We make lifting and towing gear for warehouses and sell it through dealers. Their customers now ask for a low driverless carrier that goes under a rack, lifts it, carries it and sets it down.

1. Load: 600 kg with the rack, its centre within 100 mm of the carrier's middle and up to 1.0 m above the floor. Fork trucks also set the same load, in frames without legs, on the parked carrier, lift down, so it must raise full load from there.
2. Racks: legs leave 1,150 mm clear both ways. Under each rack is a level frame, 800 mm long and 600 mm wide, of 60 mm rails, its underside 420 mm above the floor, with a code label at its centre. Raise it at least 20 mm, within 3 s. It must not slide off endways.
3. The rack keeps its heading while the carrier turns on the spot beneath it.
4. Speed: at least 1.0 m/s loaded and 1.4 m/s empty. A protective stop takes no more than 1.2 m loaded, 1.8 m empty.
5. Floor: dry, level concrete, friction 0.5 or more, code stickers, sills up to 5 mm.
6. People walk in the same aisles: design to ISO 3691-4. No finger may reach moving parts from above.
7. Supply: 48 V, 8 hours a charge. Our wall charger has three sprung contacts, 82, 102 and 122 mm above the floor, that reach 60 mm.
8. Mass without load: at most 190 kg, the limit of our dealers' lift tables.
9. Dealers change the battery with hand tools, without removing the load platform or the main cover. Wearing parts come from ordinary industrial distributors.
10. Volume 200 a year. Parts and labour under EUR 14,000, with little money for tools.

Our shop turns, mills, routs, prints, welds, forms sheet metal and plastics, and cuts by laser. Regular suppliers do castings, mouldings, extrusions, forgings, gears, springs, grinding, heat treatment, coating and circuit boards.

The designer's answer:

**What 600 kg asks of a low machine**

1. The load weighs 600 × 9.81 = 5,886 N. With the parts that rise under it I take 6.5 kN on the lift, at any height, because fork trucks load it while down. The carrier itself comes to about 171 kg, so 771 kg must be driven and stopped. The hard cases are the lift at its bottom, a stop with the load 100 mm off centre, and a turn on the spot.

**Turning under a rack that stays still**

2. Two drive wheels stand on the middle axis, and the deck turns on a slewing ring. Two steered drive units could hold the heading without a turning deck, but need four motors besides the lift's where this needs three, so the cost aim rules them out.
3. The chassis sweeps a radius of 516 mm, near the ends of the rear safety edge. Legs 1,150 mm apart leave 59 mm.
4. Deck turn: a 1.2 m square rack of 600 kg has 600 × 2.88 / 12 = 144 kg m². The 400 W motor, 40:1 gearbox and 20:120 teeth give 260 N m rated, so 1.8 rad/s² and full speed (75°/s) in 0.7 s. The teeth then carry 260 / 0.18 = 1,440 N, and the gearbox shaft 1,540 N of its permitted 3.2 kN.

**Grip, both empty and full**

5. If springs alone pressed the wheels down, stopping 771 kg at 1.0 m/s² with a friction of 0.5 would take 771 N on each. An empty machine would keep only 136 N for its four casters. So each wheel shares a rocker with the caster behind it, and the load itself presses the tyres. The shafts take 288/483 of the load and the tyres 137/332 of that: 724 N more per tyre, on about 600 N empty. Much of that 600 N comes from a spring that presses each rocker's toe down with 325 N. The swing of 3° either way gives 10 mm at the tyre.
6. Wheel drive: starting at 0.5 m/s² takes 386 N, and rolling drag at 2% another 151 N, so 27 N m a wheel. A 750 W motor on 20:1 gives 43 N m rated and 1.57 m/s on a 200 mm wheel. Swinging the loaded casters round takes an estimated 72 N m for a moment; the peak is 120. That needs a friction of 720 / 1,324 = 0.54, and 0.67 with the load 100 mm forward, which leaves 600 + 473 N on a tyre. The floor may give 0.5, so the casters must be changed for ones that swing more easily, with well under 1,073 × 0.5 × 0.1 = 54 N m a wheel; a turn with the load forward has to show it.
7. The rocker's web is 12.7 mm S355. The section through its inside corner by the caster, about 31 mm deep, sees 2,750 N × 101 mm, or 137 MPa.

**Lifting 60 mm inside a flat body**

8. Four screw jacks would do it, but they need four nuts, four guides and a chain to keep them level. Folding links need laser-cut cheeks, plain bushes and one gearmotor. A torque tube in each link makes left and right rise together; tie rods join the front and rear knees.
9. The links are 96 mm long and fold to 47° from upright. There the rod pulls 15.0 kN: 2 × 6.5 × tan 47° = 13.9, and the tilt of this rod and of the carrier's guide rod adds the rest. Both ends of the stroke are dead centres of the crank, so a standing load puts almost no torque on the gearbox.
10. Lift drive: about a quarter of the way through the crank's turn the deck rises 40 mm per radian, which needs 6.5 kN × 40 mm = 260 N m, an estimated 310 with friction. The 200:1 unit gives 370 rated and turns 172° in 1.9 s.
11. The gearbox flange bears 300 N m of tilt. The rod on an overhung crank would make 15.0 kN × 23.2 mm = 348. So the crank is a fork round the rod, with a needle bearing beyond it in a plate on posts. That bearing, 52.9 mm out, must take at least 48 / 0.0529 = 907 N; its play and the posts' give must be worked out to show it.
12. The rod bends its cross hub with 7.5 kN × 70 mm. A 44.45 mm tube with a 25.4 mm bore holds this to 68 MPa at the weld; at 38.1 mm it would be 120 MPa, on every lift. The weld's fatigue life is still to be worked out.
13. The upper links push the carrier forward with (6.5 + 1.2) × tan 47° = 8.3 kN. A second rod, the same piece, hands this to the lift bracket and lets the deck wander only 2.2 mm; its tilt adds the 1.2 kN.

**Reaching a frame at 420 mm**

14. The body ends at 285 mm and the deck at 308. Six posts carry rubber pads from 389 to 449 mm. This keeps the links short, and the corner heads reach past the deck to the frame's ends. End lips at 406 mm pass 14 mm below the frame and hold it with 11 mm of play at each end. Sideways only the rubber holds.
15. Deck and turntable are 12.7 mm aluminium 6061-T6. In steel they would add 32 kg and break the mass limit. With the load 100 mm off in the worst direction and the middle pads idle, a corner pad at 2,230 N bends the deck to 49 MPa where it leaves the turntable.

**People, fingers and stops**

16. A safety scanner looks through a slot in the nose. A stop at 1.0 m/s² with 0.15 s of response takes 0.9 m from 1.2 m/s and 1.5 m from 1.57. Backing is held to 0.1 m/s behind a safety edge. A hood rises with the lift and fills the hatch.

**Battery, boards and moving cables**

17. A 48 V, 30 Ah pack lies in the tail. Five screws free the tail and two the clamp; the pack then slides out under the shell. Charging bars sit 52 mm inside the safety edge, within the charger's reach.
18. The camera that reads the rack's label sits on the lift and looks up through the deck's 240 mm hole. So nothing electric turns with the deck, and there is no slip ring. Eight cables hang in loops to the rockers and the lift, and end in clamps. The long fixed runs lie in ducts over the wheels and ahead of the hood, on a bridge over the battery, or along the chassis ribs.
19. Bought: gearmotors, wheels, casters, slewing ring, bearings, bushes, servo drives, computer, safety controller, scanner, cameras and battery.

**Making 200 a year with little tooling**

- Chassis, rockers, links, rods: laser-cut steel, welded. Tabs in slots with 0.4 mm of play place the chassis ribs; shaft seats are reamed or bored after welding.
- Shafts, crank, pins: 42CrMo4, turned; running surfaces ground.
- Pillars, spring posts, bearing posts and their spacer: turned bar.
- The six deck posts: laser-cut and bent steel and square tube, welded.
- Deck, turntable: routed plate.
- Brackets, ducts, guards: bent aluminium or steel sheet.
- Shell and hood: vacuum-formed ABS. The shell has 1.1° of draft for a hollow tool, the hood 3° for a raised one.
- Nose and tail: ABS sheet, bent hot over one form.
- Lamp lenses: printed PETG.
- Pinion: hobbed and hardened.

**Assembly**

1. Weld, machine and coat the chassis; fit front casters, floor camera and speaker.
2. Fit lift gearmotor, lower links, crank with rod, anchor pin, bearing plate, upper links and tie rods.
3. Lower in each finished rocker, push its shaft in from outside, and draw its spring down from below.
4. Fit carrier, slewing ring and pinion.
5. Fit electrics, ducts, scanner, battery bay and pillars; lay the harness.
6. Fit nose, shell, hood, turntable and deck.
7. Slide in the battery; close clamp and tail.

**Check against the brief**

- 600 kg, off centre and high: to be tested. With the load 100 mm aft the chassis would rear at an estimated 1.2 m/s²; above 0.1 m/s the drives are held to 1.1, but below that their peak could give 2,400 / 771 = 3.1. So a rack is started at 0.5, and at any speed the safety controller cuts the torque once the mean speed of the two wheels gains 0.08 m/s within 0.1 s, which is 0.8 m/s². At the peak that takes 0.03 s; a test has to show that the torque is gone before the chassis rears. A caster sees an estimated 2,750 N of its 2,940: too close for an estimate, so a stronger one is needed.
- Raise 20 mm in 3 s: met, 28 mm in 1.9 s. Full load from the bottom: torque met by calculation, with an estimated 310 N m of the 370; flange not shown (11).
- Held endways: met, by lips 17 mm above the pads; even a stop at 0.5 g puts 2,943 N on two of them, 18 MPa at the root.
- Turn between the legs, rack still: room met, 59 mm clear; grip missed (6).
- Speed: met, 1.2 m/s loaded and 1.57 empty.
- Stopping distance: met by calculation, 0.9 and 1.5 m, but missed if a load set on by a fork truck is driven with the lift down: the controller then allows 1.57 m/s, so 1.5 m against 1.2. It needs a load sensor. The worst load needs a friction of about 0.42, so a dusty floor is a risk. The stop has to be tested with that load on a floor of 0.5.
- 5 mm sills: missed from standstill, which would need a friction of about 0.75. They must be taken rolling, at 0.3 m/s, still to be tested with the worst load. As the front casters drop off a sill, their estimated 2,600 N × 5 mm = 13 J can add 0.05 m/s (0.07 with the load 100 mm forward), and a pull of 0.5 m/s² another 0.05 in 0.1 s: more than the 0.08 at which the torque is cut. So the drives must hold their speed against the drop, and the test must show that this does not leave the carrier standing at the sill. May ramps be laid there? We must ask the buyer.
- Code stickers: not shown; the floor camera's view must be checked against their size, which the buyer has to give.
- ISO 3691-4: to be tested. The safety edge keeps its full depth to 350 mm either side of the middle, as far out as the body; tapered off from 260 mm, it would leave the tail's corners to low speed and push alone. It needs 13 mm to stop in. Whole post heads would stand 3 mm proud of it, so their outer corners are cut off by 19 × 38 mm and lie at least 13 mm behind it. That holds only with the deck straight: turned 35°, a head stands 3 mm proud of the edge, and turned 90°, it overhangs the side by 74 mm. So the safety controller allows backing only with the deck straight, by the turn drive's encoder; once lowered, the deck can turn straight under a rack. Sideways, as the tail swings in a turn, the edge feels little; the turn has to be tested too.
- Fingers: missed under the deck, which comes down to 10 mm above the shell and can pinch a hand laid there. A pressure-sensitive mat on the shell must stop and reverse the lift. A thin mat hardly gives, so the crank lowers the deck at 0.25 rad/s, in 12 s: 40 mm × 0.25 = 10 mm/s at most, where the 1.58 rad/s of raising would make 63. Room for the mat has to be found, and the pinch tested. In the hatch, to be tested: the widest gap round the hood is 11 mm, with the lift down.
- 8 hours: missed in steady loaded driving, to be tested in mixed duty. 1,440 Wh allows 180 W on average. Drag alone takes 151 × 1.2 = 181 W, and the 24 V units up to 115 W more, so steady loaded driving fails; the pack must be sized for the buyer's real duty, and with it the bay, which fits this one closely.
- Charger: heights met; reach to be tested. The contacts reach only 8 mm further than the bars, so the carrier must stop that close to the charger without touching it.
- 190 kg: met by estimate at 171 kg, above the 150 kg I planned for; deck and chassis are the cause. A larger pack, the mat, stronger casters and the load sensor must share the 19 kg left.
- Battery change: met, with seven screws; the pack passes 3 mm under the shell.
- Ordinary spares: met for bushes, bearings, wheels and casters, and for the rubber pads, plain rectangles cut from stock 8 mm sheet. Not shown for slewing ring and pinion: catalogue ones must be found.
- EUR 14,000: not costed; parts and labour must be priced before release. Links in place of screws, one motor fewer than with steered drives, laser-cut weldments and formed covers serve it.

**Open points, not yet in the model below**

- Release waits for: casters, catalogue slewing ring and pinion, load sensor, shell mat, pack and bay size, costing, the buyer's answers on ramps and stickers, and the sums and tests named above.

design.py (build123d, millimetres) builds the pieces and their assembly, and ends with product, the parts list, where each made piece names the folder of its shop programs. Its other words: bodies: what moves as one, the first standing still; joins: how the copies of a body hold; joints: a tree, each at 0 in the pose drawn; stops: copies that meet at the end of a range; loops: pins that close a linkage; couples: gears, screws, belts and cables; rolls: how it runs on the floor; springs: their two ends; cables: drawn only; order: each copy with the way it comes from, and how far; show: about six seconds of the product at work; along: threaded on before the wire is fixed; carries: the load of its use; yearly: how many are made in a year; spec: the ratings, loads, sizes and flows of such a product; drives: what moves each axis; tools: tool points with their payload. Part 1 of 4:

FILE: design.py
"""Under-ride lifting AGV for 600 kg: two drive wheels on sprung rockers, four casters, a crank and folding-link lift, a turning deck.

x points forward, y left, z up; the origin lies on the floor between the drive wheels.
"""

from functools import cache
from math import acos, asin, atan2, cos, degrees, hypot, pi, radians, sin, sqrt, tan

from build123d import *


def polar(r, angle, centre=(0, 0)):
    return (centre[0] + r * cos(radians(angle)), centre[1] + r * sin(radians(angle)))


def ring(r, count, start=0, centre=(0, 0)):
    return [polar(r, start + 360 * k / count, centre) for k in range(count)]


def corners(x, y, centre=(0, 0)):
    return [(centre[0] + i * x, centre[1] + j * y) for i in (1, -1) for j in (1, -1)]


def mirrored(places):
    """Places of the left side, followed by those of the right."""
    return [*places, *((x, -y) for x, y in places)]


# ---- Stock and standards
T2, T3, T5, T8, T10, T13, T19 = 1.52, 3.04, 4.76, 7.94, 9.53, 12.7, 19.05  # sheet and plate gauges
BEND_R = {T2: 2, T3: 4, T5: 6}
PITCH = {3: 0.5, 4: 0.7, 5: 0.8, 6: 1, 8: 1.25, 10: 1.5}
CORE = {3: 2.5, 4: 3.3, 5: 4.2, 6: 5, 8: 6.8, 10: 8.5}
CLEAR = {3: 3.4, 4: 4.5, 5: 5.5, 6: 6.6, 8: 9, 10: 11}
SINK = 2.24  # ISO 10642 head, in thread diameters
LEAD_IN = 0.5
EDGE_BREAK = 0.3  # chamfer that the programs put on the open edges of deck, base plate and lower band
PILLAR_THREAD, CAP_THREAD, ANCHOR_THREAD = (6, 15), (5, 14), (10, 15)  # size and depth
BAY_THREAD, DOCK_THREAD = 11, 15  # depths
DOWEL_D, DOWEL_L, DOWEL_OUT, DOWEL_HOLE, DOWEL_SLIP = 8, 16, 7.5, 7.98, 8.02  # ISO 2338 m6; pressed on one side, sliding on the other
DOWEL_IN = DOWEL_L - DOWEL_OUT
DIAMOND_D, DIAMOND_SLIP, PIN_HOLE_DEPTH = 10, 10.02, 8  # a diamond pin has a dowel's shank; its head stands on the piece and lies in a blind hole

# ---- Skin
HALF_L, HALF_W, NOSE_R, CORNER_R = 472, 350, 560, 60
ARC_X = HALF_L - NOSE_R  # the centre of the nose's arc
SKIRT_Z, BROW_Z, TOP_Z = 25, 236, 285
BEVEL, BEVEL_R, WALL = 26, 11, 4
DRAFT = 1.1  # the sides lean in so that the shell leaves its hollow tool
PANEL_FOOT, PANEL_HEAD, PANEL_R, SEAM = 193, 262, 20, 1  # the orange side panel, half widths
INSET_W, INSET_H, INSET_R, INSET_Z, INSET_LAP, INSET_T = 172, 66, 4, 200, 8, 3
HATCH_L, HATCH_W = 604, 504  # the opening under the deck
TAIL_SETBACK = 10  # the shell overhangs the tail
FASCIA_R = NOSE_R - WALL
FASCIA_IN = FASCIA_R - WALL
FASCIA_FLAT = 5  # between the big arc and each corner
FASCIA_ARC = degrees(asin((HALF_W - CORNER_R) / hypot(NOSE_R - CORNER_R, FASCIA_FLAT)) - atan2(FASCIA_FLAT, NOSE_R - CORNER_R))
WING_X = ARC_X + (NOSE_R - CORNER_R) * cos(radians(FASCIA_ARC)) - FASCIA_FLAT * sin(radians(FASCIA_ARC))
# Openings in nose and tail are given as (degrees along the arc from its middle, height).
SLOT_LOW, SLOT_HIGH = 132, 178
SLOT_END = [(28, SLOT_LOW), (33, SLOT_LOW), (34.5, 142), (34.5, 156), (33, 170), (28, SLOT_HIGH)]
LAMP = [(19.8, 200), (28, 200), (30, BROW_Z), (16.8, BROW_Z)]
LAMP_ANGLE, LAMP_Z, LAMP_BOARD_R, LAMP_SCREW_X = 23.6, 217, FASCIA_IN - 12, 33
LAMP_BOARD, LENS_TAPE, LENS_CREASE_Z, LENS_FACET = (76, 24), 0.1, 218, 4  # under its crease a lens slants back into the nose
PLATE_ANGLE, PLATE_LOW, PLATE_HIGH, PLATE_T = 7.2, 186, 233, 2
BUTTON_ANGLE, BUTTON_Z, BUTTON_HOLE = 19.8, 88, 22.5  # 22 mm panel buttons, IEC 60947-5-1
REAR_STOP_ANGLE, REAR_BUTTON_ANGLE, REAR_BUTTON_Z, RELEASE_Z, TAIL_SCREW_Z, TAIL_POST_L = -22, 28, 205, 165, 160, 45
BAND_ANGLE, BAND_TOP = 34.5, 130
RIM_ANGLE, RIM_H, RIM_SCREW_Z, RIM_SCREWS = 33.5, 22, 46, (-30, -11, 11, 30)
DOCK_WINDOW = [(-7.2, 72), (7.2, 72), (7.2, 136), (-7.2, 136)]
VENTS = [[(a, z), (b, z), (b, z + 6), (a, z + 6)] for a, b in ((-14, -1.5), (1.5, 14)) for z in (178, 192, 206)]
SHELF_X, SHELF_Y, ROOF_X, ROOF_Y = 345, 175, 374, 293
STRUT_Y, STRUT_L, STRUT_H, STRUT_T = 286, 35, 30, 12
TAIL_FORK_Z, TAIL_FORK_W, TAIL_FORK_PLAY = 185, 38, 0.5
# The safety edge stands 26 proud of the shell's brow and 16 proud of the rear stop button.
# It keeps its full depth as far out as the body, and with the deck straight stands at least 13 proud of the post heads: the way it needs to stop in.
EDGE_ANGLE, EDGE_Z, EDGE_H, EDGE_T, EDGE_R, EDGE_LEAD, EDGE_HOLE = 37.3, 51, 20, 36, 8, (14, 60), 6
EDGE_FULL_ANGLE, EDGE_END_T, EDGE_RAIL_Z, EDGE_RAIL_T = 36.3, 8, 39, 2
HOOD_GAP, HOOD_H, HOOD_T, HOOD_R, HOOD_DRAFT, HOOD_NOTCH = 5, 56, 2.5, 8, 3, (22, 10)  # the finger guard in the hatch
HOOD_HOLES, HOOD_POST_H, HOOD_PLAY, HOOD_EYE = corners(165, 112), 22, 2, 16

# ---- Chassis
BASE_Z, BASE_INSET, BATTERY_WINDOW = 29, 8.5, (130, 180)
FLOOR_Z = BASE_Z + T5
RIB_H, RIB_Y, RIB_FRONT, RIB_REAR, CROSS_END = 30, 107, 400, -430, 335
HALVING, HALVING_PLAY = 20, 0.4  # where the ribs cross, the cross rib keeps this much of its height
HALVING_HUMP = (44, 7, 30)  # length, height and slope of what a long rib gets back over the front cross rib
TAB_L, TAB_H = 30, 4  # the tabs that locate the ribs in the base plate for welding
LONG_TABS, CROSS_TABS, BRACKET_TABS, ROCKER_TAB, WELL_TAB = (-330, 0, 330), (-160, 160), (170, 340), -150, 190
RIB_TOP = FLOOR_Z + RIB_H
CASTER_X, CASTER_Y, REAR_CASTER_Y, CASTER_H, CASTER_D, CASTER_TRAIL = 310, 215, 230, 100, 75, 22
CASTER_PLATE, CASTER_PLATE_D, CASTER_BOLT_R = 8, 112, 46
FRONT_CASTERS, REAR_CASTERS = mirrored([(CASTER_X, CASTER_Y)]), mirrored([(-CASTER_X, REAR_CASTER_Y)])
CASTER_HOLES = ring(CASTER_BOLT_R, 4, 45)
SEAT_D, SEAT_WALL, SEAT_PILOT, CASTER_WELL = 139.7, 3.175, CASTER_PLATE_D + 0.4, 132
SEAT_CUT = T10 - T8  # milled out of each lid after welding, so that both casters stand level
CROSS_X, LID_TOP = CASTER_X - SEAT_D / 2 - T8, CASTER_H + T8
CROSS_RIBS = (CROSS_X, -CROSS_X - T8, -108)  # their rear faces
SHELF_POST_X, SHELF_POST_H = 48, 20  # from the middle of a caster's lid
SHELF_Z = LID_TOP + SHELF_POST_H
PILLAR_D, PILLARS, PILLAR_NECK, PILLAR_NECK_H, SHELL_HOLE = 15.875, corners(295, 307), 10, 1.5, 10.5
PILLAR_L = TOP_Z - WALL - FLOOR_Z
PILLAR_CONE, SHELL_SINK = SINK * PILLAR_THREAD[0] - 2 * (WALL - PILLAR_NECK_H), (SINK * PILLAR_THREAD[0] - SHELL_HOLE) / 2

# ---- Drive unit, given for the left side
# Each drive wheel shares a rocker with the rear caster behind it, and the chassis hangs on the rockers' shafts, which lie well aft so that it does not rear.
# A spring on each rocker's toe presses the tyre down whatever the load does. A tyre carries 600 N empty and 1330 N with 600 kg; a caster 2750 N at the worst.
WHEEL_D, WHEEL_W, WHEEL_Y = 200, 50, 290
AXLE_Z = WHEEL_D / 2
WELL_X, WELL_Y, WELL_R, WELL_RIB_X = 96, 258, 25, 104
SUMP_W, SUMP_Y = 50, 144  # the notch in the base plate under a gearbox
MOUNT_Y, MOTOR_TILT, DRIVE_BOX_R, DRIVE_PILOT, DRIVE_FLANGE = 248, 15, 54, 72, 27
DRIVE_BOLT_R, DRIVE_BOLT_ANGLE, WHEEL_HOLES, HUB_WEB = 46, 22.5, ring(23, 8), 12
DRIVE_HOLES, WEB_HOLES = ring(DRIVE_BOLT_R, 8, DRIVE_BOLT_ANGLE), ring(DRIVE_BOLT_R, 8, DRIVE_BOLT_ANGLE - MOTOR_TILT, (0, AXLE_Z))
ROCKER_X, ROCKER_Y, ROCKER_Z, ROCKER_SWING = -195, 258, 70, 3  # the middle of the hub, and degrees either way: 10 mm at the tyre
ROCKER_HUB_L, ROCKER_PLAY, ROCKER_BOSS_R, ROCKER_RING_R, ROCKER_HUMP_R, ROCKER_FOOT_D = 76, 0.5, 28, 57, 21, 116
ROCKER_FOOT_Y = MOUNT_Y + T13 / 2 - REAR_CASTER_Y  # where the web stands on the foot
ROCKER_SHIN_X, ROCKER_END_X, ROCKER_RELIEF_R, ROCKER_FILLET = -236, -334, 7, 16
ROCKER_BACK = [(-280, 152), (-250, 152), (-222, 128), (-120, 114), (-25, 150)]
KEEPER_L, KEEPER_WAY, KEEPER_W = 26, 320, 20
BUFFER_AT, BUFFER_D, BUFFER_H, BUFFER_R = (86, MOUNT_Y + T13 / 2), 15, 15, 2
SPRING_AT, SPRING_D, SPRING_WIRE, SPRING_COILS, SPRING_FREE, SPRING_L = (80, 228), 32, 4, 11, 110, 80  # 10.8 N/mm: 325 N as fitted, 170 to 480 N over the swing
SPRING_SEAT_W, SPRING_SEAT_HOLE, SPRING_POST_D, SPRING_POST_NECK, SPRING_POST_THREAD = 36, 16, 20.637, 12, (6, 23)
BELLY_Z, TOE_H = 72, 18
# Swung down, the rocker's toe lands on the buffer; swung up, the spring's seat meets the shoulder of the spring's post.
TOE_Z = ROCKER_Z + (FLOOR_Z + BUFFER_H - ROCKER_Z) * cos(radians(ROCKER_SWING)) + (BUFFER_AT[0] + BUFFER_D / 2 - BUFFER_R - ROCKER_X) * sin(radians(ROCKER_SWING))
SPRING_Z = TOE_Z + TOE_H + T8
SHOULDER_Z = ROCKER_Z + (SPRING_Z - ROCKER_Z) / cos(radians(ROCKER_SWING)) + (SPRING_AT[0] + SPRING_POST_D / 2 - ROCKER_X) * tan(radians(ROCKER_SWING))
SPRING_POST_L, SPRING_NECK_L = SPRING_Z + SPRING_L - FLOOR_Z, SHOULDER_Z - FLOOR_Z

# ---- Deck
DECK_Z, DECK_L, DECK_W, DECK_R, NOTCH_W, NOTCH_X, EYE_D = 308, 750, 610, 12, 254, 272, 240
TABLE_D, TABLE_Z = 480, DECK_Z - 2 * T13
DECK_HOLES, DECK_DOWELS, ZERO_R, ZERO_MARK = ring(222, 6), ring(190, 2, 90), 200, 16  # screws, pins, and the hole that the zero switch finds
POST_X, POST_Y, POST_W, POST_H, POST_R = 331, 245, 80, 57.15, 8
POST_FOOT_REACH, POST_HEAD_REACH, POST_FLARE_Z = 32, 60, 22
FOOT, FOOT_X, MIDDLE_PLATE = (48, 92), 349, (66, 92)
FOOT_HOLES = [(0, 20), (0, -20)]
POSTS = [*corners(FOOT_X, POST_Y), (0, POST_Y), (0, -POST_Y)]
HEAD, HEAD_X, HEAD_Y, HEAD_CUT = (98, 122), 375, 228, (19, 38)
HEAD_Z = DECK_Z + T8 + POST_H
LIP_Y, PAD_X = 211, 373
LIP, PAD, PAD_R, MIDDLE_PAD, MIDDLE_PAD_R, PAD_T = (76, 25), (72, 116), 8, (46, 80), 10, 8
COVER_D, COVER_EYE, COVER_HOLES, COVER_POST_H, WINDOW_D, WINDOW_T = 236, 150, ring(100, 4, 45), 30, 220, 3

# ---- Slewing ring and its pinion
MODULE, RING_TEETH, PINION_TEETH, BACKLASH = 3, 120, 20, 0.15
RING_H, RING_STEP, RING_BORE, RACE_D, TOOTH_W = 32, 6, 262, 306, 18
INNER_HOLES, OUTER_HOLES, RING_DOWELS, TABLE_DOWEL = ring(140, 8, 22.5), ring(165, 8, 22.5), ring(140, 2, 90), (165, 0)
RING_SPIGOT, TABLE_RECESS, RING_SEAT, RING_SEAT_CUT = 348, 2, (256, 316), 1  # both of the ring's seats are milled flat
TABLE_PILOT = RING_SPIGOT + 0.1
RING_Z = TABLE_Z + TABLE_RECESS - RING_H
CARRIER_TOP = RING_Z + RING_SEAT_CUT
CARRIER_Z = CARRIER_TOP - T10
HOOD_Z = CARRIER_TOP + HOOD_POST_H + HOOD_T - HOOD_H
PINION_ANGLE, PINION_W, PINION_BORE, KEY_W, KEY_TOP = -19.5, 20, 16, 5, 10.3  # DIN 6885 key 5 x 5
PINION_AT = polar(MODULE * (RING_TEETH + PINION_TEETH) / 2, PINION_ANGLE)
PINION_Z = RING_Z + 3.5
PINION_HUB_D, PINION_HUB = 30, 7
TURN_FRAME, TURN_PILOT, TURN_HOLES = 70, 60, ring(37.5, 4, 45)
ZERO_HOLES, ZERO_SWITCH_L, LIFT_SWITCH_L, SENSOR_GAP = [(-163, 12), (-163, -12)], 60, 25, 1.5

# ---- Lift
PIVOT_X, PIVOT_Z, SHAFT_WAY = 135, 70, 29  # the rear shaft goes in through a scallop in each rocker rib
LINK_L, LINK_R, FOLDED_H, STROKE = 96, 22, 131, 60
SHAFT_D, SHAFT_PLAY, END_PLAY = 25, 0.06, 1
SLEEVE_D, SLEEVE_L, SLEEVE_FLANGE, FLANGE_RELIEF = 28, 11.5, 1.5, 1.2  # flanged wrapped bush, ISO 3547, and the chamfer under its flange
TUBE_D, TUBE_WALL, HUB_WALL, UPPER_TUBE_X = 38.1, 3.175, 6.35, 5  # torque tubes and bushed hubs; the upper tube stands off the link's middle
LOWER_Y = RIB_Y - T13 - SLEEVE_FLANGE - END_PLAY  # inner faces of the cheeks
UPPER_Y = LOWER_Y - T13 - SLEEVE_FLANGE - END_PLAY
FOLD = degrees(acos(FOLDED_H / 2 / LINK_L))
KNEE_BACK, KNEE_Z, TOP_PIVOT_Z = LINK_L * sin(radians(FOLD)), PIVOT_Z + FOLDED_H / 2, PIVOT_Z + FOLDED_H
PIVOTS = (PIVOT_X, -PIVOT_X)
KNEES = [x - KNEE_BACK for x in PIVOTS]
HINGE_SHAFT_L, TOP_SHAFT_L = 2 * (RIB_Y + T13) + END_PLAY, 2 * (LOWER_Y + T13) + END_PLAY  # the caps clamp on the shafts' ends
ROD_HUB_L = 2 * (UPPER_Y - END_PLAY - SLEEVE_FLANGE)
ROD_HUB_D, ROD_HUB_CHAMFER = 44.45, 3  # a heavier tube, as the rod bends its hub at the weld; the chamfers clear the torque tube's welds
ROCKER_GAP = ROCKER_HUB_L + 2 * (SLEEVE_FLANGE + ROCKER_PLAY)
ROCKER_RIBS = [s * ROCKER_Y + side * (ROCKER_GAP + T10) / 2 for s in (1, -1) for side in (1, -1)]  # their middle planes
ROCKER_SHAFT_L = ROCKER_GAP + 2 * T10
CAP_D, SMALL_CAP_D = 34, 24
TIE_W, CLAMP_W, CLAMP_H, CLAMP_SCREW, SLIT = 22, 30, 34, 25, 3.175
CRANK_X, CRANK_Z, THROW, CRANK_RANGE = 295, 160, 30, 172  # from dead centre to dead centre
CRANK_D, CRANK_T, CRANK_PILOT, CRANK_PILOT_H, CRANK_SEAT = 88, 15, 30, 4, 8.5
FORK_W, FORK_BACK, CRANK_CHEEK, PIN_WAY, PIN_FLOOR, KNOCK_OUT = 16.4, 25, 12, -15, 2, 10  # the crank's fork opens toward its -y
CRANK_H, CRANK_Y = CRANK_T + FORK_W + CRANK_CHEEK, CRANK_T + FORK_W / 2
PIN_AT, CRANK_HOLES, CRANK_DOWEL = polar(THROW, PIN_WAY), ring(31, 8, PIN_WAY)[2:7], polar(31, PIN_WAY - 45)
JOINT_BORE, JOINT_D, JOINT_W, JOINT_OUTER_W, JOINT_SHOULDER, PIN_PLAY = 20, 35, 16, 12, 24, 0.02  # GE20 spherical bearing, ISO 12240-1
NEEDLE_BORE, NEEDLE_RACE, NEEDLE_D, NEEDLE_W, NEEDLE_SHOULDER, PRESS = 20, 25, 37, 17, 32, 0.03  # NA4904 needle bearing, ISO 1206
JOURNAL_D, JOURNAL_ROOT = NEEDLE_BORE + 0.01, CRANK_H + 1
JOURNAL_TIP = JOURNAL_ROOT + NEEDLE_W - 0.5  # ends inside the bearing's inner ring, so that a small cap clamps the ring to its shoulder
CRANK_PIN_Z = 0.3
CRANK_PIN_L = CRANK_H - PIN_FLOOR - CRANK_PIN_Z
CONROD_W, CONROD_SADDLE, CONROD_BORE, CONROD_LIP, CONROD_EYE = 20, 30, JOINT_D - PRESS, 1, 32
CONROD_TILT = degrees(atan2(CRANK_Z - KNEE_Z, CRANK_X - PIVOT_X + KNEE_BACK))
CONROD_L = hypot(CRANK_Z - KNEE_Z, CRANK_X - PIVOT_X + KNEE_BACK) - THROW
PIN_ROOT = -JOINT_W / 2
PIN_TIP = PIN_ROOT + JOINT_W - 0.2
CRANK_PIN = polar(-THROW, CONROD_TILT, (CRANK_X, CRANK_Z))
BRACKET_Y, BRACKET_R, BRACKET_END, LIFT_PILOT, LIFT_HOLES = 25, 74, 452, 90, ring(56, 6, 30)
LIFT_FLANGE, GUSSET_X, GUSSET_H = BRACKET_Y + T13, 362, 80
# Folded and loaded, the upper links push the carrier forward with 8 kN. A second connecting rod, the radius rod, hands that to the lift bracket.
# It lies level at half stroke, where the deck stands 2 mm further back than at both ends.
RADIUS_TILT = degrees(asin(STROKE / 2 / CONROD_L))
ANCHOR = polar(CONROD_L, RADIUS_TILT, (PIVOT_X, TOP_PIVOT_Z))
ANCHOR_WAY = degrees(atan2(ANCHOR[1] - CRANK_Z, ANCHOR[0] - CRANK_X))
ANCHOR_D, ANCHOR_T, ANCHOR_EAR, ANCHOR_PILOT, ANCHOR_PILOT_H, ANCHOR_HOLES = 50.8, 15, 30, 16, 8, ring(18, 3, ANCHOR_WAY)
# The connecting rod pulls with up to 15 kN. A bearing plate on two posts and the anchor pin takes a share of it off the gearbox.
BEARING_Y, BEARING_EDGE, BEARING_POST_D, POST_SPIGOT, POST_SPIGOT_H = CRANK_Y - JOURNAL_ROOT, 15, 25.4, 18, 4
BEARING_POSTS = [polar(80, 245), polar(80, 305)]
BEARING_HOLES = [*BEARING_POSTS, (ANCHOR[0] - CRANK_X, ANCHOR[1] - CRANK_Z)]
BEARING_POST_L, ANCHOR_SPACER_L = BRACKET_Y - BEARING_Y, -BEARING_Y - JOINT_W / 2
HORN_FROM, HORN_TO, HORN_TOP = KNEES[1] - 8, -112, KNEE_Z - LINK_R - 1  # catches the tie rod's rear eye when the connecting rod is off
LIFT_SWITCHES = [(-189, 96), (-120, 100)]  # the rear link covers the first within 10 mm of down, and the second within 5 mm of up

# ---- Electrics
CAMERA_HOLES, CAMERA_EYE, SPEAKER_X, SPEAKER_EYE, SPEAKER_HOLES, EAR_T = corners(32, 32), 50, -195, 44, corners(25, 25), 4
PACK_AT, PACK_SIZE, PACK_FEET = (168, 200), (116, 134, 56), [(51, 46), (-51, 46)]  # width, height, foot
SERVO_Z, SERVO_HOLES, CHOPPER_AT = 62, [(37, 41), (-37, -41)], (179, 294)
CONTROL_AT, CONTROL_SIZE, CONTROL_FEET = (312, -100), (120, 186, 48), [(45, 39), (-45, 39)]
COMPUTER_Z, COMPUTER_HOLES = 112, corners(50, 64)
BOARD, BOARD_Z, BOARD_HOLES, BOARD_POST_H, BOARD_T, BOARD_R = (110, 100), 112, corners(50, 45), 8, 1.6, 3
IO_PLUGS = {
    "left lamp": (-36, 42), "right lamp": (-18, 42), "precharge": (18, 42), "supply": (48, 22), "CAN": (48, -22),
    "lift down": (-18, -42), "lift up": (0, -42), "deck zero": (18, -42),
}
POWER_AT, POWER_SIZE, POWER_FEET = (292, -232), (104, 134, 46), [(-36, 35), (-18, 35), (0, 35)]
MODULE_X, CONTACTOR_X = 44, 27
CONVERTER_Z, RADIO_Z, SAFETY_Z = 42, 104, 72
SCANNER_X, SCANNER_Z, SCANNER_HOLES, SCANNER_FEET = 413, 96, corners(20, 20), corners(18, 60)
SCANNER_LAMP = (24, 24)
# With the tail off, the battery slides out under the shell's brow. It goes in one way only: its pins stand unevenly, and its handle would foul the bay.
BATTERY, BATTERY_TOP, BATTERY_PAD, BATTERY_PIN = (150, 280), 233, 3, 16
FRONT_PINS, REAR_PIN = [(90, 100), (-60, 100)], (0, 45)  # (y, height over the bay's floor)
BAY_FLOOR, BAY_END, BAY_SIDE, BAY_WALL_W = RIB_TOP + T5, BATTERY[0] / 2 + BATTERY_PAD, BATTERY[1] / 2 + BATTERY_PAD, 138
BAY_FRONT, BAY_PANEL_H, BAY_LIP_H = (250, 126), 164, 28  # the front wall's width and height; the heights of the left and right walls
BAY_HOLES, BAY_MIDDLE = corners(50, RIB_Y + T13 / 2), -3
PRECHARGE_Z, CONTACTOR_Z, FUSE_Z = 36, 88, 138  # on the bay's left wall
CLAMP_X = TAIL_SETBACK - ARC_X - FASCIA_IN + TAIL_POST_L + T3
BATTERY_X, BATTERY_CLAMP, CLAMP_HOLES = CLAMP_X + BAY_END, (250, 108, 38), [(s * (RIB_Y + T13 / 2), 15) for s in (1, -1)]
DOCK_X, DOCK_Z, DOCK, DOCK_FEET = -442, RIB_TOP + T3, (20, 156, 73), [(10, 55), (10, -55)]  # the block's thickness, width and height
BAR, BAR_Z, BAR_SINK, BAR_SCREW_Y = (120, 12), (82, 102, 122), 4.5, 45
BAR_GROOVE, TERMINAL_Y, TERMINAL_L, TERMINAL_HOLE = BAR[1] + 0.4, 30, 20, 9
ANTENNA, ANTENNA_T = (90, 26), 3

# ---- Cable ways
# A duct over each wheel, one ahead of the hood and a bridge over the battery lead the harness round all that moves.
TIE_HOLE, TIE_SLOT = 5, (6, 3)
GUARD_Y, GUARD_W, GUARD_X, GUARD_TOP, GUARD_TOE, GUARD_FOOT_W, GUARD_NOTCH_H = 299, 68, 111.5, 217, 128, 28, 40
GUARD_FEET, GUARD_GRIP = corners(7, 122, ((GUARD_FOOT_W - GUARD_W) / 2, 0)), (-99, 304)
GUARD_M4 = mirrored([(GUARD_GRIP[1] - GUARD_Y, GUARD_GRIP[0])])
DUCT_W, DUCT_H, DUCT_L, DUCT_WALL_L, DUCT_LEDGE, DUCT_TIES = 30, 30, 500, 140, 13, range(-240, 241, 60)
DUCT_Y = GUARD_Y + (GUARD_W - DUCT_W) / 2
CROSS_DUCT_X, CROSS_DUCT_Z, CROSS_DUCT_H, CROSS_DUCT_L, CROSS_DUCT_TIES = 272, 259, 18, 300, range(-135, 136, 90)
DUCT_HORN_W, DUCT_THREAD, DUCT_LIP, DUCT_LIP_HOLE = 24, (4, 10), 25, (CROSS_DUCT_X - CONTROL_AT[0], -16)  # it lies on the lift bracket's horn and the control bracket's lip
CROSS_DUCT_HOLES = [(BRACKET_Y + T13 / 2, 0), (CONTROL_AT[1] + DUCT_LIP_HOLE[1], 0)]
BRIDGE_TOP, BRIDGE_H, BRIDGE_SCREW_Z, BRIDGE_END = 259, 22, 244.5, 316
BRIDGE_PLAN, BRIDGE_TIES = [(296, 16), (185, 16), (160, 64)], [(x, y) for x in range(-140, 141, 70) for y in (20, 58)]  # half lengths and widths
BRIDGE_HOLES = ring(PILLARS[0][1], 2, 0, (0, BRIDGE_SCREW_Z - BRIDGE_TOP))
RIB_TIES, PACK_TIES = [(x, FLOOR_Z + RIB_H / 2) for x in (-190, -70, 0, 70, 190, 275, 345)], [(x, PACK_SIZE[1] - 9) for x in range(-44, 45, 22)]
GRIP, MOTOR_LANES, LEAD_LANES = (12, 28, 20), ((8, 9), (-7, 5)), ((7, 5), (-7, 5))  # the twin clamps that end the moving loops: each cable's place and diameter
CARRIER_GRIPS, CARRIER_EAR_W, GRIP_POST_H = [(110, -153), (-60, -106)], 20, 50
STAND_AT, STAND_W, STAND_H, STAND_FEET, STAND_GRIPS = (80, -186), 30, 200 - FLOOR_Z, [(8, -14), (-8, -14)], [(0, 26), (0, 55)]

# Centre lines of the bent pieces, as (y, z) across their bends
HAT_TOP = SCANNER_Z - FLOOR_Z - 1.5 * T3
SCANNER_HAT = [(-70, T3 / 2), (-42, T3 / 2), (-42, HAT_TOP), (42, HAT_TOP), (42, T3 / 2), (70, T3 / 2)]
SLOT_WALL_STEPS = [(31, 10), (SHELF_Y - 3, SLOT_LOW - SCANNER_Z + 1)]  # half widths, and the heights at which it widens
SLOT_WALL_LINE = [(28, -T3 / 2), (-37.5, -T3 / 2), (-37.5, SLOT_HIGH - SCANNER_Z - 1)]
STAND_LINE = [(-20, T5 / 2), (T5 / 2, T5 / 2), (T5 / 2, STAND_H - T5 / 2), (70, STAND_H - T5 / 2)]
GUARD_H, DUCT_LIP_H = GUARD_TOP - FLOOR_Z - T3 / 2, CROSS_DUCT_Z - FLOOR_Z - T5 / 2
GUARD_LINE = [(-GUARD_TOE, T3 / 2), (-GUARD_X, T3 / 2), (-GUARD_X, GUARD_H), (GUARD_X, GUARD_H), (GUARD_X, T3 / 2), (GUARD_TOE, T3 / 2)]
BRIDGE_LINE = [(BRIDGE_PLAN[-1][1], -T3 / 2), (T3 / 2, -T3 / 2), (T3 / 2, -BRIDGE_H)]
CONTROL_LINE = [(CONTROL_SIZE[2], T5 / 2), (T5 / 2, T5 / 2), (T5 / 2, DUCT_LIP_H), (-DUCT_LIP, DUCT_LIP_H)]
POST_LINE = [(-(POST_W - T5) / 2, POST_HEAD_REACH), (-(POST_W - T5) / 2, T5 / 2), ((POST_W - T5) / 2, T5 / 2), ((POST_W - T5) / 2, POST_HEAD_REACH)]


def angle_line(size, t=T5):
    return [(t / 2, size[1]), (t / 2, t / 2), (size[2], t / 2)]


def duct_line(high):
    side = (DUCT_W - T2) / 2
    return [(-side, high), (-side, T2 / 2), (side, T2 / 2), (side, high)]


def shifted(places, by):
    return [(x + by[0], y + by[1]) for x, y in places]


def turned_over(places):
    return [(-x, y) for x, y in places]


# Holes and openings that several pieces share.
RIM_HOLES = [(a, RIM_SCREW_Z) for a in RIM_SCREWS]
NOSE_BUTTONS = [(s * BUTTON_ANGLE, BUTTON_Z) for s in (1, -1)]
TAIL_BUTTONS = [(REAR_STOP_ANGLE, REAR_BUTTON_Z), (REAR_BUTTON_ANGLE, REAR_BUTTON_Z), (REAR_BUTTON_ANGLE, RELEASE_Z)]
TAIL_HOLES = [*RIM_HOLES, (0, TAIL_SCREW_Z)]
NOSE_ROUNDS, TAIL_ROUNDS = [(NOSE_BUTTONS, BUTTON_HOLE), (RIM_HOLES, CLEAR[4])], [(TAIL_BUTTONS, BUTTON_HOLE), (TAIL_HOLES, CLEAR[4]), ([EDGE_LEAD], EDGE_HOLE)]
NOSE_OPENINGS = [LAMP, turned_over(LAMP), SLOT_END, turned_over(SLOT_END), [SLOT_END[0], SLOT_END[-1], *turned_over([SLOT_END[-1], SLOT_END[0]])]]
TAIL_OPENINGS = [DOCK_WINDOW, *VENTS]
POST_HOLES = [p for at in POSTS for p in shifted(FOOT_HOLES, at)]
BASE_M4 = [*CAMERA_HOLES, *shifted(SPEAKER_HOLES, (SPEAKER_X, 0)), *shifted(SCANNER_FEET, (SCANNER_X, 0)), *mirrored(shifted(PACK_FEET, PACK_AT)),
           *shifted(CONTROL_FEET, CONTROL_AT), *ring(MODULE_X, 2, 0, CHOPPER_AT), *shifted([(x, -y) for x, y in STAND_FEET], STAND_AT),
           *mirrored([(y, GUARD_Y + x) for x, y in GUARD_FEET])]
BASE_M5, KEEPER_HOLE = mirrored([BUFFER_AT]), polar(KEEPER_L, KEEPER_WAY, (ROCKER_X, ROCKER_Z))
LID_M4, LID_M5 = shifted(shifted(POWER_FEET, POWER_AT), (-CASTER_X, CASTER_Y)), [(SHELF_POST_X, 0)]
PACK_M4 = shifted([*SERVO_HOLES, *turned_over(SERVO_HOLES)], (0, SERVO_Z))
CONTROL_M4, CONTROL_M3 = shifted(COMPUTER_HOLES, (0, COMPUTER_Z)), shifted(BOARD_HOLES, (0, BOARD_Z))
POWER_INNER = [(s * MODULE_X, z) for z in (CONVERTER_Z, RADIO_Z) for s in (1, -1)]
POWER_OUTER = ring(MODULE_X, 2, 0, (0, SAFETY_Z))
BAY_M4 = [(BAY_MIDDLE + s * x, z) for x, z in ((MODULE_X, PRECHARGE_Z), (CONTACTOR_X, CONTACTOR_Z), (MODULE_X, FUSE_Z)) for s in (1, -1)]
CLAMP_M4, CLAMP_DOCK_HOLES = [(0, TAIL_SCREW_Z - RIB_TOP)], [(y, CLAMP_X - DOCK_X - x) for x, y in DOCK_FEET]
RIB_M5 = [*(BATTERY_X + x for x, y in BAY_HOLES if y > 0), CLAMP_X - CLAMP_HOLES[0][1]]
BAR_HOLES = [(s * BAR_SCREW_Y, z - DOCK_Z) for z in BAR_Z for s in (1, -1)]
TERMINALS, BAR_M4 = [(TERMINAL_Y, z - DOCK_Z) for z in BAR_Z], [*ring(BAR_SCREW_Y, 2), (TERMINAL_Y, 0)]


# ---- Features that many pieces share
DOWN = Rot(180, 0, 0)


def top(z):
    return Pos(0, 0, z)


def aim(point, way):
    """A place whose z points along way."""
    return Plane(origin=point, z_dir=way).location


def radial(angle, r, z):
    """A place on the nose or tail: z points outward, y up."""
    return Plane(origin=(*polar(r, angle, (ARC_X, 0)), z), x_dir=(*polar(1, angle + 90), 0), z_dir=(*polar(1, angle), 0)).location


def holes(places, d, plane=Plane.XY):
    with Locations(plane), Locations(*places):
        Hole(d / 2)


def sunk_holes(places, m, plane):
    with Locations(plane), Locations(*places):
        CounterSinkHole(CLEAR[m] / 2, SINK * m / 2, counter_sink_angle=90)


def recesses(places, d, depth, face, lead=LEAD_IN):
    """Flat-bottomed seats with a lead-in."""
    with BuildPart() as tool:
        with BuildSketch(Plane.XZ):
            Polygon((0, 0), (0, -depth), (d / 2, -depth), (d / 2, -lead), (d / 2 + lead, 0), align=None)
        revolve(axis=Axis.Z)
    with Locations(*[Pos(x, y) * face for x, y in places]):
        add(tool.part, mode=Mode.SUBTRACT)


def seats(places, d, *faces, lead=LEAD_IN):
    """Holes right through, with a lead-in on each of these faces."""
    with Locations(*[Pos(x, y) * face for x, y in places for face in faces]):
        CounterSinkHole(d / 2, d / 2 + lead, counter_sink_angle=90)


def pin_holes(places, diameters, face):
    """Blind reamed holes with a lead-in, and the drill's point beyond."""
    for at, d in zip(places, diameters):
        r, core, floor = d / 2, round(d - 0.2, 1) / 2, PIN_HOLE_DEPTH + 0.5
        with BuildPart() as tool:
            with BuildSketch(Plane.XZ):
                Polygon((0, 0), (0, -floor - core / tan(radians(59))), (core, -floor), (core, -PIN_HOLE_DEPTH), (r, -PIN_HOLE_DEPTH), (r, -LEAD_IN), (r + LEAD_IN, 0), align=None)
            revolve(axis=Axis.Z)
        with Locations(Pos(*at) * face):
            add(tool.part, mode=Mode.SUBTRACT)


def tabs(xs, z):
    with Locations(*[(x, z) for x in xs]):
        Rectangle(TAB_L, 2 * TAB_H)


def drill_depth(m, depth):
    return depth + 3 * PITCH[m]


def blind_threads(places, m, depth):
    """Threads of this depth, with the tap drill's hole and point beyond them."""
    core, floor = CORE[m] / 2, drill_depth(m, depth)
    with BuildPart() as tool:
        with BuildSketch(Plane.XZ):
            Polygon((0, 0), (0, -floor - core / tan(radians(59))), (core, -floor), (core, -depth), (m / 2, -depth), (m / 2, 0), align=None)
        revolve(axis=Axis.Z)
    with Locations(*places):
        add(tool.part, mode=Mode.SUBTRACT)


def rod(d, z0, z1, mode=Mode.ADD):
    with Locations((0, 0, z0)):
        Cylinder(d / 2, z1 - z0, align=(Align.CENTER, Align.CENTER, Align.MIN), mode=mode)


def block(w, h, z0, z1, r=2, at=(0, 0), mode=Mode.ADD):
    with BuildSketch(Plane.XY.offset(z0)) as face:
        with Locations(at):
            RectangleRounded(w, h, r)
    extrude(face.sketch, z1 - z0, mode=mode)


def end_edges(part, d):
    """The circles of this diameter at both ends of a turned piece."""
    levels = part.edges().filter_by(GeomType.CIRCLE).group_by(Axis.Z)
    return [e for e in levels[0] + levels[-1] if abs(e.radius - d / 2) < 0.01]


def bent(line, t, width):
    """Sheet of this width along x, bent to a centre line in (y, z)."""
    with BuildPart() as sheet:
        with BuildSketch(Plane.YZ):
            with BuildLine():
                FilletPolyline(*line, radius=BEND_R[t] + t / 2)
            trace(line_width=t)
        extrude(amount=width / 2, both=True)
    return sheet.part


def swept(profile, half_angle):
    """A profile of (radius, height), swept round the arc of the nose."""
    with BuildPart() as strip:
        with BuildSketch(Plane(Pos(ARC_X, 0) * Rot(0, 0, -half_angle) * Plane.XZ.location)):
            Polygon(*profile, align=None)
        revolve(axis=Axis((ARC_X, 0, 0), (0, 0, 1)), revolution_arc=2 * half_angle)
    return strip.part


def curved(r0, r1, z0, z1, half_angle):
    """A strip rolled round the arc of the nose."""
    return swept([(r0, z0), (r1, z0), (r1, z1), (r0, z1)], half_angle)


def opening(outline):
    """A wedge that cuts an outline of (degrees, height) square through the nose or tail."""
    mid = (min(a for a, _ in outline) + max(a for a, _ in outline)) / 2
    ends = [Wire.make_polygon([(x, x * tan(radians(a - mid)), z) for a, z in outline]) for x in (0.8 * NOSE_R, 1.05 * NOSE_R)]
    return Solid.make_loft(ends, ruled=True).rotate(Axis.Z, mid).translate((ARC_X, 0, 0))


def radial_holes(places, d):
    with Locations(*[radial(a, FASCIA_R, z) for a, z in places]):
        Cylinder(d / 2, 30, mode=Mode.SUBTRACT)


def gear_outline(teeth):
    """Involute spur teeth of 20 degrees; one tooth lies on +x."""
    pitch_r = MODULE * teeth / 2
    base, root, tip = pitch_r * cos(radians(20)), pitch_r - 1.25 * MODULE, pitch_r + MODULE
    unrolled = lambda r: sqrt((r / base) ** 2 - 1) - acos(base / r)
    half = lambda r: degrees((pi * MODULE / 2 - BACKLASH) / 2 / pitch_r + unrolled(pitch_r) - unrolled(max(r, base)))
    start, edges = max(root, base), []
    for k in range(teeth):
        a = 360 * k / teeth
        for s in (-1, 1):
            edges.append(Edge.make_three_point_arc(*(polar(r, a + s * half(r)) for r in (start, (start + tip) / 2, tip))))
            if start > root:
                edges.append(Edge.make_line(polar(root, a + s * half(root)), polar(start, a + s * half(start))))
        edges.append(Edge.make_three_point_arc(*(polar(tip, a + s * half(tip)) for s in (-1, 0, 1))))
        edges.append(Edge.make_three_point_arc(*(polar(root, a + b) for b in (half(root), 180 / teeth, 360 / teeth - half(root)))))
    return Face(Wire(edges))


def flat_plate(size, t, r=3, tapped=()):
    with BuildPart() as plate:
        with BuildSketch():
            RectangleRounded(*size, r)
        extrude(amount=t)
        if tapped:
            holes(tapped, 6)
    return plate.part


def tapped_bar(d, length, m, depth):
    """A round bar with a lead-in and a thread at each end."""
    with BuildPart() as bar:
        rod(d, 0, length)
        chamfer(end_edges(bar.part, d), LEAD_IN)
        blind_threads([top(length), DOWN], m, depth)
    return bar.part


def tube(d, bore, z0, z1):
    with BuildPart() as piece:
        rod(d, z0, z1)
        holes([(0, 0)], bore)
    return piece.part


def bushed_hub(length, d=TUBE_D, end_chamfer=0):
    """A thick tube with a seat for a flanged bush in each end."""
    with BuildPart() as hub:
        add(tube(d, TUBE_D - 2 * HUB_WALL, -length / 2, length / 2))
        if end_chamfer:
            chamfer(hub.edges().filter_by(GeomType.CIRCLE).group_by(SortBy.RADIUS)[-1], end_chamfer)
        for end in (top(length / 2), DOWN * top(length / 2)):
            recesses([(0, 0)], SLEEVE_D, SLEEVE_L, end, FLANGE_RELIEF)
    return hub.part


# ---- Skin
def plan(inset, setback=0):
    with BuildSketch() as outline:
        Rectangle(3 * HALF_L, 2 * (HALF_W - inset))
        for x in (ARC_X, setback - ARC_X):
            with Locations((x, 0)):
                Circle(NOSE_R - inset, mode=Mode.INTERSECT)
        fillet([v for v in outline.vertices() if abs(v.Y) > 1], CORNER_R - inset)
    return outline.sketch


def lean(z):
    return (z - SKIRT_Z) * tan(radians(DRAFT))


@cache
def skin(inset, bottom=SKIRT_Z):
    """The body as one solid, or the room this far inside it."""
    with BuildPart() as body:
        with BuildSketch(Plane.XY.offset(bottom)):
            add(plan(inset + lean(bottom)))
        extrude(amount=TOP_Z - inset - bottom, taper=DRAFT)
        chamfer(body.edges().group_by(Axis.Z)[-1], BEVEL - inset * (1 - tan(pi / 8)))
        levels = body.edges().group_by(Axis.Z)
        fillet(levels[-1] + levels[-3], BEVEL_R - inset)
    return body.part


def fascia_side(gap):
    """What the nose takes of the side view, less a gap to the shell."""
    slope = (PANEL_HEAD - PANEL_FOOT) / (BROW_Z - SKIRT_Z)
    with BuildSketch() as side:
        Polygon((PANEL_FOOT - slope * SKIRT_Z + gap, 0), (HALF_L + 20, 0), (HALF_L + 20, BROW_Z - gap), (PANEL_HEAD + gap - slope * gap, BROW_Z - gap), align=None)
        fillet(side.vertices().group_by(Axis.Y)[-1].sort_by(Axis.X)[0], PANEL_R - gap)
    return side.sketch


def make_shell():
    with BuildPart() as shell:
        add(skin(0))
        add(skin(WALL, 0), mode=Mode.SUBTRACT)
        with BuildSketch(Plane.XZ):
            add(fascia_side(0))
            mirror(about=Plane.YZ)
            with Locations((0, INSET_Z)):
                RectangleRounded(INSET_W, INSET_H, INSET_R)
        extrude(amount=2 * HALF_W, both=True, mode=Mode.SUBTRACT)
        with BuildSketch(Plane.XY.offset(TOP_Z)):
            SlotOverall(HATCH_L, HATCH_W, rotation=90)
        extrude(amount=-2 * WALL, mode=Mode.SUBTRACT)
        recesses(PILLARS, SHELL_HOLE, 2 * WALL, top(TOP_Z), SHELL_SINK)
    return shell.part


def hood_body(inset, bottom=0):
    """The hood as one solid, or the room this far inside it."""
    gap = HOOD_GAP + inset + bottom * tan(radians(HOOD_DRAFT))
    with BuildPart() as body:
        with BuildSketch(Plane.XY.offset(bottom)):
            SlotOverall(HATCH_L - 2 * gap, HATCH_W - 2 * gap, rotation=90)
        extrude(amount=HOOD_H - inset - bottom, taper=HOOD_DRAFT)
        fillet(body.edges().group_by(Axis.Z)[-1], HOOD_R - inset)
    return body.part


def hood_opening():
    """Room for the ring's teeth, the pinion and the zero switch."""
    with BuildSketch() as outline:
        Circle(MODULE * (RING_TEETH + 2) / 2 + HOOD_PLAY)
        with Locations(PINION_AT):
            Circle(MODULE * (PINION_TEETH + 2) / 2 + HOOD_PLAY)
        SlotCenterPoint((0, 0), (-ZERO_R, 0), HOOD_EYE)
    return outline.sketch


def make_hood():
    """Rises with the carrier, and its skirt never leaves the hatch: no finger gets at the gear or the links."""
    with BuildPart() as hood:
        add(hood_body(0))
        add(hood_body(HOOD_T, -HOOD_T), mode=Mode.SUBTRACT)
        extrude(hood_opening(), HOOD_H, mode=Mode.SUBTRACT)
        with BuildSketch(Plane.YZ):
            Rectangle(HOOD_NOTCH[0], 2 * HOOD_NOTCH[1])  # for the radius rod
        extrude(amount=HATCH_W, mode=Mode.SUBTRACT)
        holes(HOOD_HOLES, CLEAR[4])
    return hood.part


def fascia_plan(inset):
    with BuildSketch() as outline:
        with BuildLine():
            front = CenterArc((ARC_X, 0), NOSE_R - inset, 0, FASCIA_ARC)
            flat = PolarLine(front @ 1, FASCIA_FLAT, FASCIA_ARC + 90)
            corner = JernArc(flat @ 1, flat % 1, CORNER_R - inset, 90 - FASCIA_ARC)
            Polyline(corner @ 1, (0, HALF_W - inset), (0, 0), front @ 0)
        make_face()
        mirror(about=Plane.XZ)
    return outline.sketch


def fascia(openings, rounds, setback=0):
    """A black end cover: one wall that wraps round both corners."""
    with BuildPart() as cover:
        with BuildSketch(Plane.XY.offset(SKIRT_Z)):
            add(fascia_plan(WALL))
            add(fascia_plan(2 * WALL), mode=Mode.SUBTRACT)
        extrude(amount=BROW_Z - SKIRT_Z)
        with BuildSketch(Plane.XZ):
            with Locations((setback, 0)):
                add(fascia_side(SEAM))
        extrude(amount=HALF_W, both=True, mode=Mode.INTERSECT)
        for outline in openings:
            add(opening(outline), mode=Mode.SUBTRACT)
        for places, d in rounds:
            radial_holes(places, d)
    return cover.part


def make_nose():
    return fascia(NOSE_OPENINGS, NOSE_ROUNDS)


def make_tail():
    return fascia(TAIL_OPENINGS, TAIL_ROUNDS, TAIL_SETBACK)


def make_lower_band():
    with BuildPart() as band:
        add(curved(FASCIA_R, FASCIA_R + T2, SKIRT_Z, BAND_TOP, BAND_ANGLE))
        radial_holes(NOSE_BUTTONS, BUTTON_HOLE)
        radial_holes(RIM_HOLES, CLEAR[4])
    return band.part


def make_front_plate():
    return curved(FASCIA_R, FASCIA_R + PLATE_T, PLATE_LOW, PLATE_HIGH, PLATE_ANGLE)


def make_shelf():
    """The floor of the scanner slot at one end; it also holds the nose to a caster's seat."""
    with BuildPart() as shelf:
        with BuildSketch():
            with Locations((SHELF_X, SHELF_Y)):
                Rectangle(HALF_L, STRUT_Y + 2 * STRUT_T - SHELF_Y, align=Align.MIN)
            add(fascia_plan(2 * WALL), mode=Mode.INTERSECT)
        extrude(amount=WALL)
        holes(shifted(LID_M5, FRONT_CASTERS[0]), CLEAR[5])
    return shelf.part


def make_tail_fork():
    """Slides on to a rear pillar and steadies a wing of the tail, so that the tail needs no screw under the shell."""
    x, y = PILLARS[0][0] + TAIL_SETBACK, PILLARS[0][1]
    mouth, slot = x - PILLAR_D, PILLAR_D + TAIL_FORK_PLAY
    with BuildPart() as fork:
        with BuildSketch() as outline:
            with Locations((mouth, y - TAIL_FORK_W / 2)):
                Rectangle(HALF_L, HALF_W, align=Align.MIN)
            add(fascia_plan(2 * WALL), mode=Mode.INTERSECT)
            SlotCenterPoint((mouth, y), (x, y), slot, mode=Mode.SUBTRACT)
            chamfer([v for v in outline.vertices().group_by(Axis.X)[0] if abs(v.Y - y) < slot], 4)
        extrude(amount=WALL)
    return fork.part


def make_slot_strut():
    with BuildPart() as strut:
        with BuildSketch():
            Polygon((0, 0), (STRUT_L, 0), (STRUT_L, 4), (6, STRUT_H), (0, STRUT_H), align=None)
        extrude(amount=STRUT_T)
    return strut.part


def make_slot_roof():
    """Reaches back over the slot's wall, so that no hand gets over it to the crank."""
    with BuildPart() as roof:
        with BuildSketch():
            with Locations((ARC_X, 0)):
                Circle(FASCIA_IN)
            with Locations((ROOF_X, 0)):
                Rectangle(HALF_L, 2 * ROOF_Y, align=(Align.MIN, Align.CENTER), mode=Mode.INTERSECT)
        extrude(amount=WALL)
    return roof.part


def make_side_inset():
    return flat_plate((INSET_W + 2 * INSET_LAP, INSET_H + 2 * INSET_LAP), INSET_T, INSET_R)


def lamp_outline(grow):
    (a0, low), (a1, _), (a2, high), (a3, _) = LAMP
    turn = degrees(1.3 * grow / FASCIA_R)
    return [(a0 - turn, low - grow), (a1 + turn, low - grow), (a2 + turn, high + grow), (a3 - turn, high + grow)]


@cache
def make_left_lens():
    back, face, low, high = FASCIA_IN - 2, FASCIA_R + 1, LAMP[0][1], BROW_Z - SEAM
    with BuildPart() as lens:
        add(swept([(back, low), (face - LENS_FACET, low), (face, LENS_CREASE_Z), (face, high), (back, high)], FASCIA_ARC) & opening(lamp_outline(-0.3)))
        add(curved(back, FASCIA_IN - LENS_TAPE, SKIRT_Z, high, FASCIA_ARC) & opening(lamp_outline(3.5)))
        bosses = [radial(LAMP_ANGLE, LAMP_BOARD_R, LAMP_Z) * Pos(s * LAMP_SCREW_X, 0) for s in (1, -1)]
        with Locations(*bosses):
            rod(7, 0, FASCIA_IN - LAMP_BOARD_R - 2)
            rod(2.3, 0, 9, Mode.SUBTRACT)
    return lens.part


def make_right_lens():
    with BuildPart() as lens:
        mirror(make_left_lens(), about=Plane.XZ)
    return lens.part

def make_pillar():
    """The flush screw seats in its neck, so that it does not crush the shell and stands no higher whatever the shell's thickness. The cross hole takes the cable bridge."""
    head = PILLAR_L + PILLAR_NECK_H
    with BuildPart() as pillar:
        rod(PILLAR_D, 0, PILLAR_L)
        chamfer(pillar.edges().group_by(Axis.Z)[0], LEAD_IN)
        rod(PILLAR_NECK, PILLAR_L, head)
        blind_threads([top(head), DOWN], *PILLAR_THREAD)
        with Locations(top(head)):
            Cone(0, PILLAR_CONE / 2, PILLAR_CONE / 2, align=(Align.CENTER, Align.CENTER, Align.MAX), mode=Mode.SUBTRACT)
        holes([(0, BRIDGE_SCREW_Z - FLOOR_Z)], 4, Plane.YZ)
    return pillar.part


# ---- Chassis: a MIG weldment whose lengthwise plates lie in (x, z) of the robot
def tab_slots(places, t, rotation=0):
    with Locations(*places):
        Rectangle(TAB_L + HALVING_PLAY, t + HALVING_PLAY, rotation=rotation, mode=Mode.SUBTRACT)


def make_base_plate():
    with BuildPart() as base:
        with BuildSketch():
            add(plan(BASE_INSET, TAIL_SETBACK))
            with Locations((0, (WELL_Y + 2 * HALF_W) / 2), (0, -(WELL_Y + 2 * HALF_W) / 2)):
                RectangleRounded(2 * WELL_X, 2 * HALF_W - WELL_Y, WELL_R, mode=Mode.SUBTRACT)
            with Locations(*mirrored([(0, WELL_Y)])):
                RectangleRounded(SUMP_W, 2 * (WELL_Y - SUMP_Y), 10, mode=Mode.SUBTRACT)
            with Locations((BATTERY_X, 0)):
                RectangleRounded(*BATTERY_WINDOW, 20, mode=Mode.SUBTRACT)
            tab_slots(mirrored([(x, RIB_Y + T13 / 2) for x in LONG_TABS]), T13)
            tab_slots([(x, BRACKET_Y + T13 / 2) for x in BRACKET_TABS], T13)
            tab_slots([(ROCKER_TAB, y) for y in ROCKER_RIBS], T10)
            tab_slots([(x + T8 / 2, y) for x in CROSS_RIBS for y in CROSS_TABS], T8, 90)
            tab_slots(mirrored([(WELL_RIB_X + T5 / 2, WELL_TAB)]), T5, 90)
        extrude(amount=T5)
        holes(FRONT_CASTERS, SEAT_D + HALVING_PLAY)
        holes(REAR_CASTERS, CASTER_WELL)
        holes([(0, 0)], CAMERA_EYE)
        holes([(SPEAKER_X, 0)], SPEAKER_EYE)
        holes(PILLARS + mirrored([SPRING_AT]), CLEAR[6])
        holes(BASE_M5, 5)
        holes(BASE_M4, 4)
    return base.part


def pivot_hump(x):
    with Locations((x, PIVOT_Z)):
        Circle(LINK_R + 2)
    with Locations((x, RIB_TOP)):
        Trapezoid(4 * LINK_R, 20, 38, align=(Align.CENTER, Align.MIN))


def make_long_rib():
    with BuildPart() as rib:
        with BuildSketch():
            with Locations((RIB_REAR, FLOOR_Z)):
                Rectangle(RIB_FRONT - RIB_REAR, RIB_H, align=Align.MIN)
            tabs(LONG_TABS, FLOOR_Z)
            pivot_hump(PIVOT_X)
            with Locations((CROSS_X + T8 / 2, RIB_TOP)):
                Trapezoid(*HALVING_HUMP, align=(Align.CENTER, Align.MIN))
            Polygon((HORN_FROM - 8, RIB_TOP), (HORN_TO + 20, RIB_TOP), (HORN_TO, HORN_TOP), (HORN_FROM, HORN_TOP), align=None)
            with Locations(*[(x + T8 / 2, FLOOR_Z) for x in CROSS_RIBS]):
                Rectangle(T8 + HALVING_PLAY, 2 * HALVING, mode=Mode.SUBTRACT)
        extrude(amount=T13)
        seats([(x, PIVOT_Z) for x in PIVOTS], SHAFT_D, DOWN)
        holes(LIFT_SWITCHES, 8)
        holes(RIB_TIES, TIE_HOLE)
        blind_threads([aim((x, RIB_TOP, T13 / 2), (0, 1, 0)) for x in RIB_M5], 5, BAY_THREAD)
    return rib.part


def make_cross_rib():
    with BuildPart() as rib:
        with BuildSketch():
            Polygon((-CROSS_END, 0), (CROSS_END, 0), (CROSS_END, RIB_H / 2), (CROSS_END - 50, RIB_H), (50 - CROSS_END, RIB_H), (-CROSS_END, RIB_H / 2), align=None)
            tabs(CROSS_TABS, 0)
            with Locations((RIB_Y + T13 / 2, RIB_H), (-RIB_Y - T13 / 2, RIB_H)):
                Rectangle(T13 + HALVING_PLAY, 2 * (RIB_H - HALVING), mode=Mode.SUBTRACT)
        extrude(amount=T8)
    return rib.part


def make_well_rib():
    """Runs out from a long rib in front of a wheel, and stiffens the base under the rocker's buffer."""
    with BuildPart() as rib:
        with BuildSketch():
            Polygon((RIB_Y + T13, 0), (CROSS_END, 0), (CROSS_END, RIB_H / 3), (WELL_Y, RIB_H), (RIB_Y + T13, RIB_H), align=None)
            tabs([WELL_TAB], 0)
        extrude(amount=T5)
    return rib.part


def make_rocker_rib():
    """Spans two cross ribs; a rocker's shaft lies in a pair of them."""
    rear, front = CROSS_RIBS[1] + T8, CROSS_RIBS[2]
    with BuildPart() as rib:
        with BuildSketch():
            with Locations((rear, FLOOR_Z)):
                Rectangle(front - rear, RIB_H, align=Align.MIN)
            with Locations((ROCKER_X, ROCKER_Z)):
                Circle(ROCKER_HUMP_R)
            with Locations((-PIVOT_X, PIVOT_Z)):
                Circle(SHAFT_WAY / 2, mode=Mode.SUBTRACT)
            tabs([ROCKER_TAB], FLOOR_Z)
        extrude(amount=T10)
        seats([(ROCKER_X, ROCKER_Z)], SHAFT_D, top(T10), DOWN)
        holes([KEEPER_HOLE], 5)
    return rib.part


def make_seat_tube():
    with BuildPart() as tube:
        with BuildSketch():
            Circle(SEAT_D / 2)
            Circle(SEAT_D / 2 - SEAT_WALL, mode=Mode.SUBTRACT)
        extrude(amount=LID_TOP - T10 - BASE_Z)
    return tube.part


def make_seat_strut():
    """Stands between a caster's seat and the long rib."""
    with BuildPart() as strut:
        with BuildSketch():
            Rectangle(CASTER_Y - SEAT_D / 2 - RIB_Y - T13, RIB_H, align=Align.MIN)
        extrude(amount=T8)
    return strut.part


def make_seat_lid():
    with BuildPart() as lid:
        rod(SEAT_D, 0, T10)
        rod(SEAT_PILOT, 0, SEAT_CUT, Mode.SUBTRACT)
        holes(CASTER_HOLES, 8)
        holes(LID_M4, 4)
        holes(LID_M5, 5)
    return lid.part
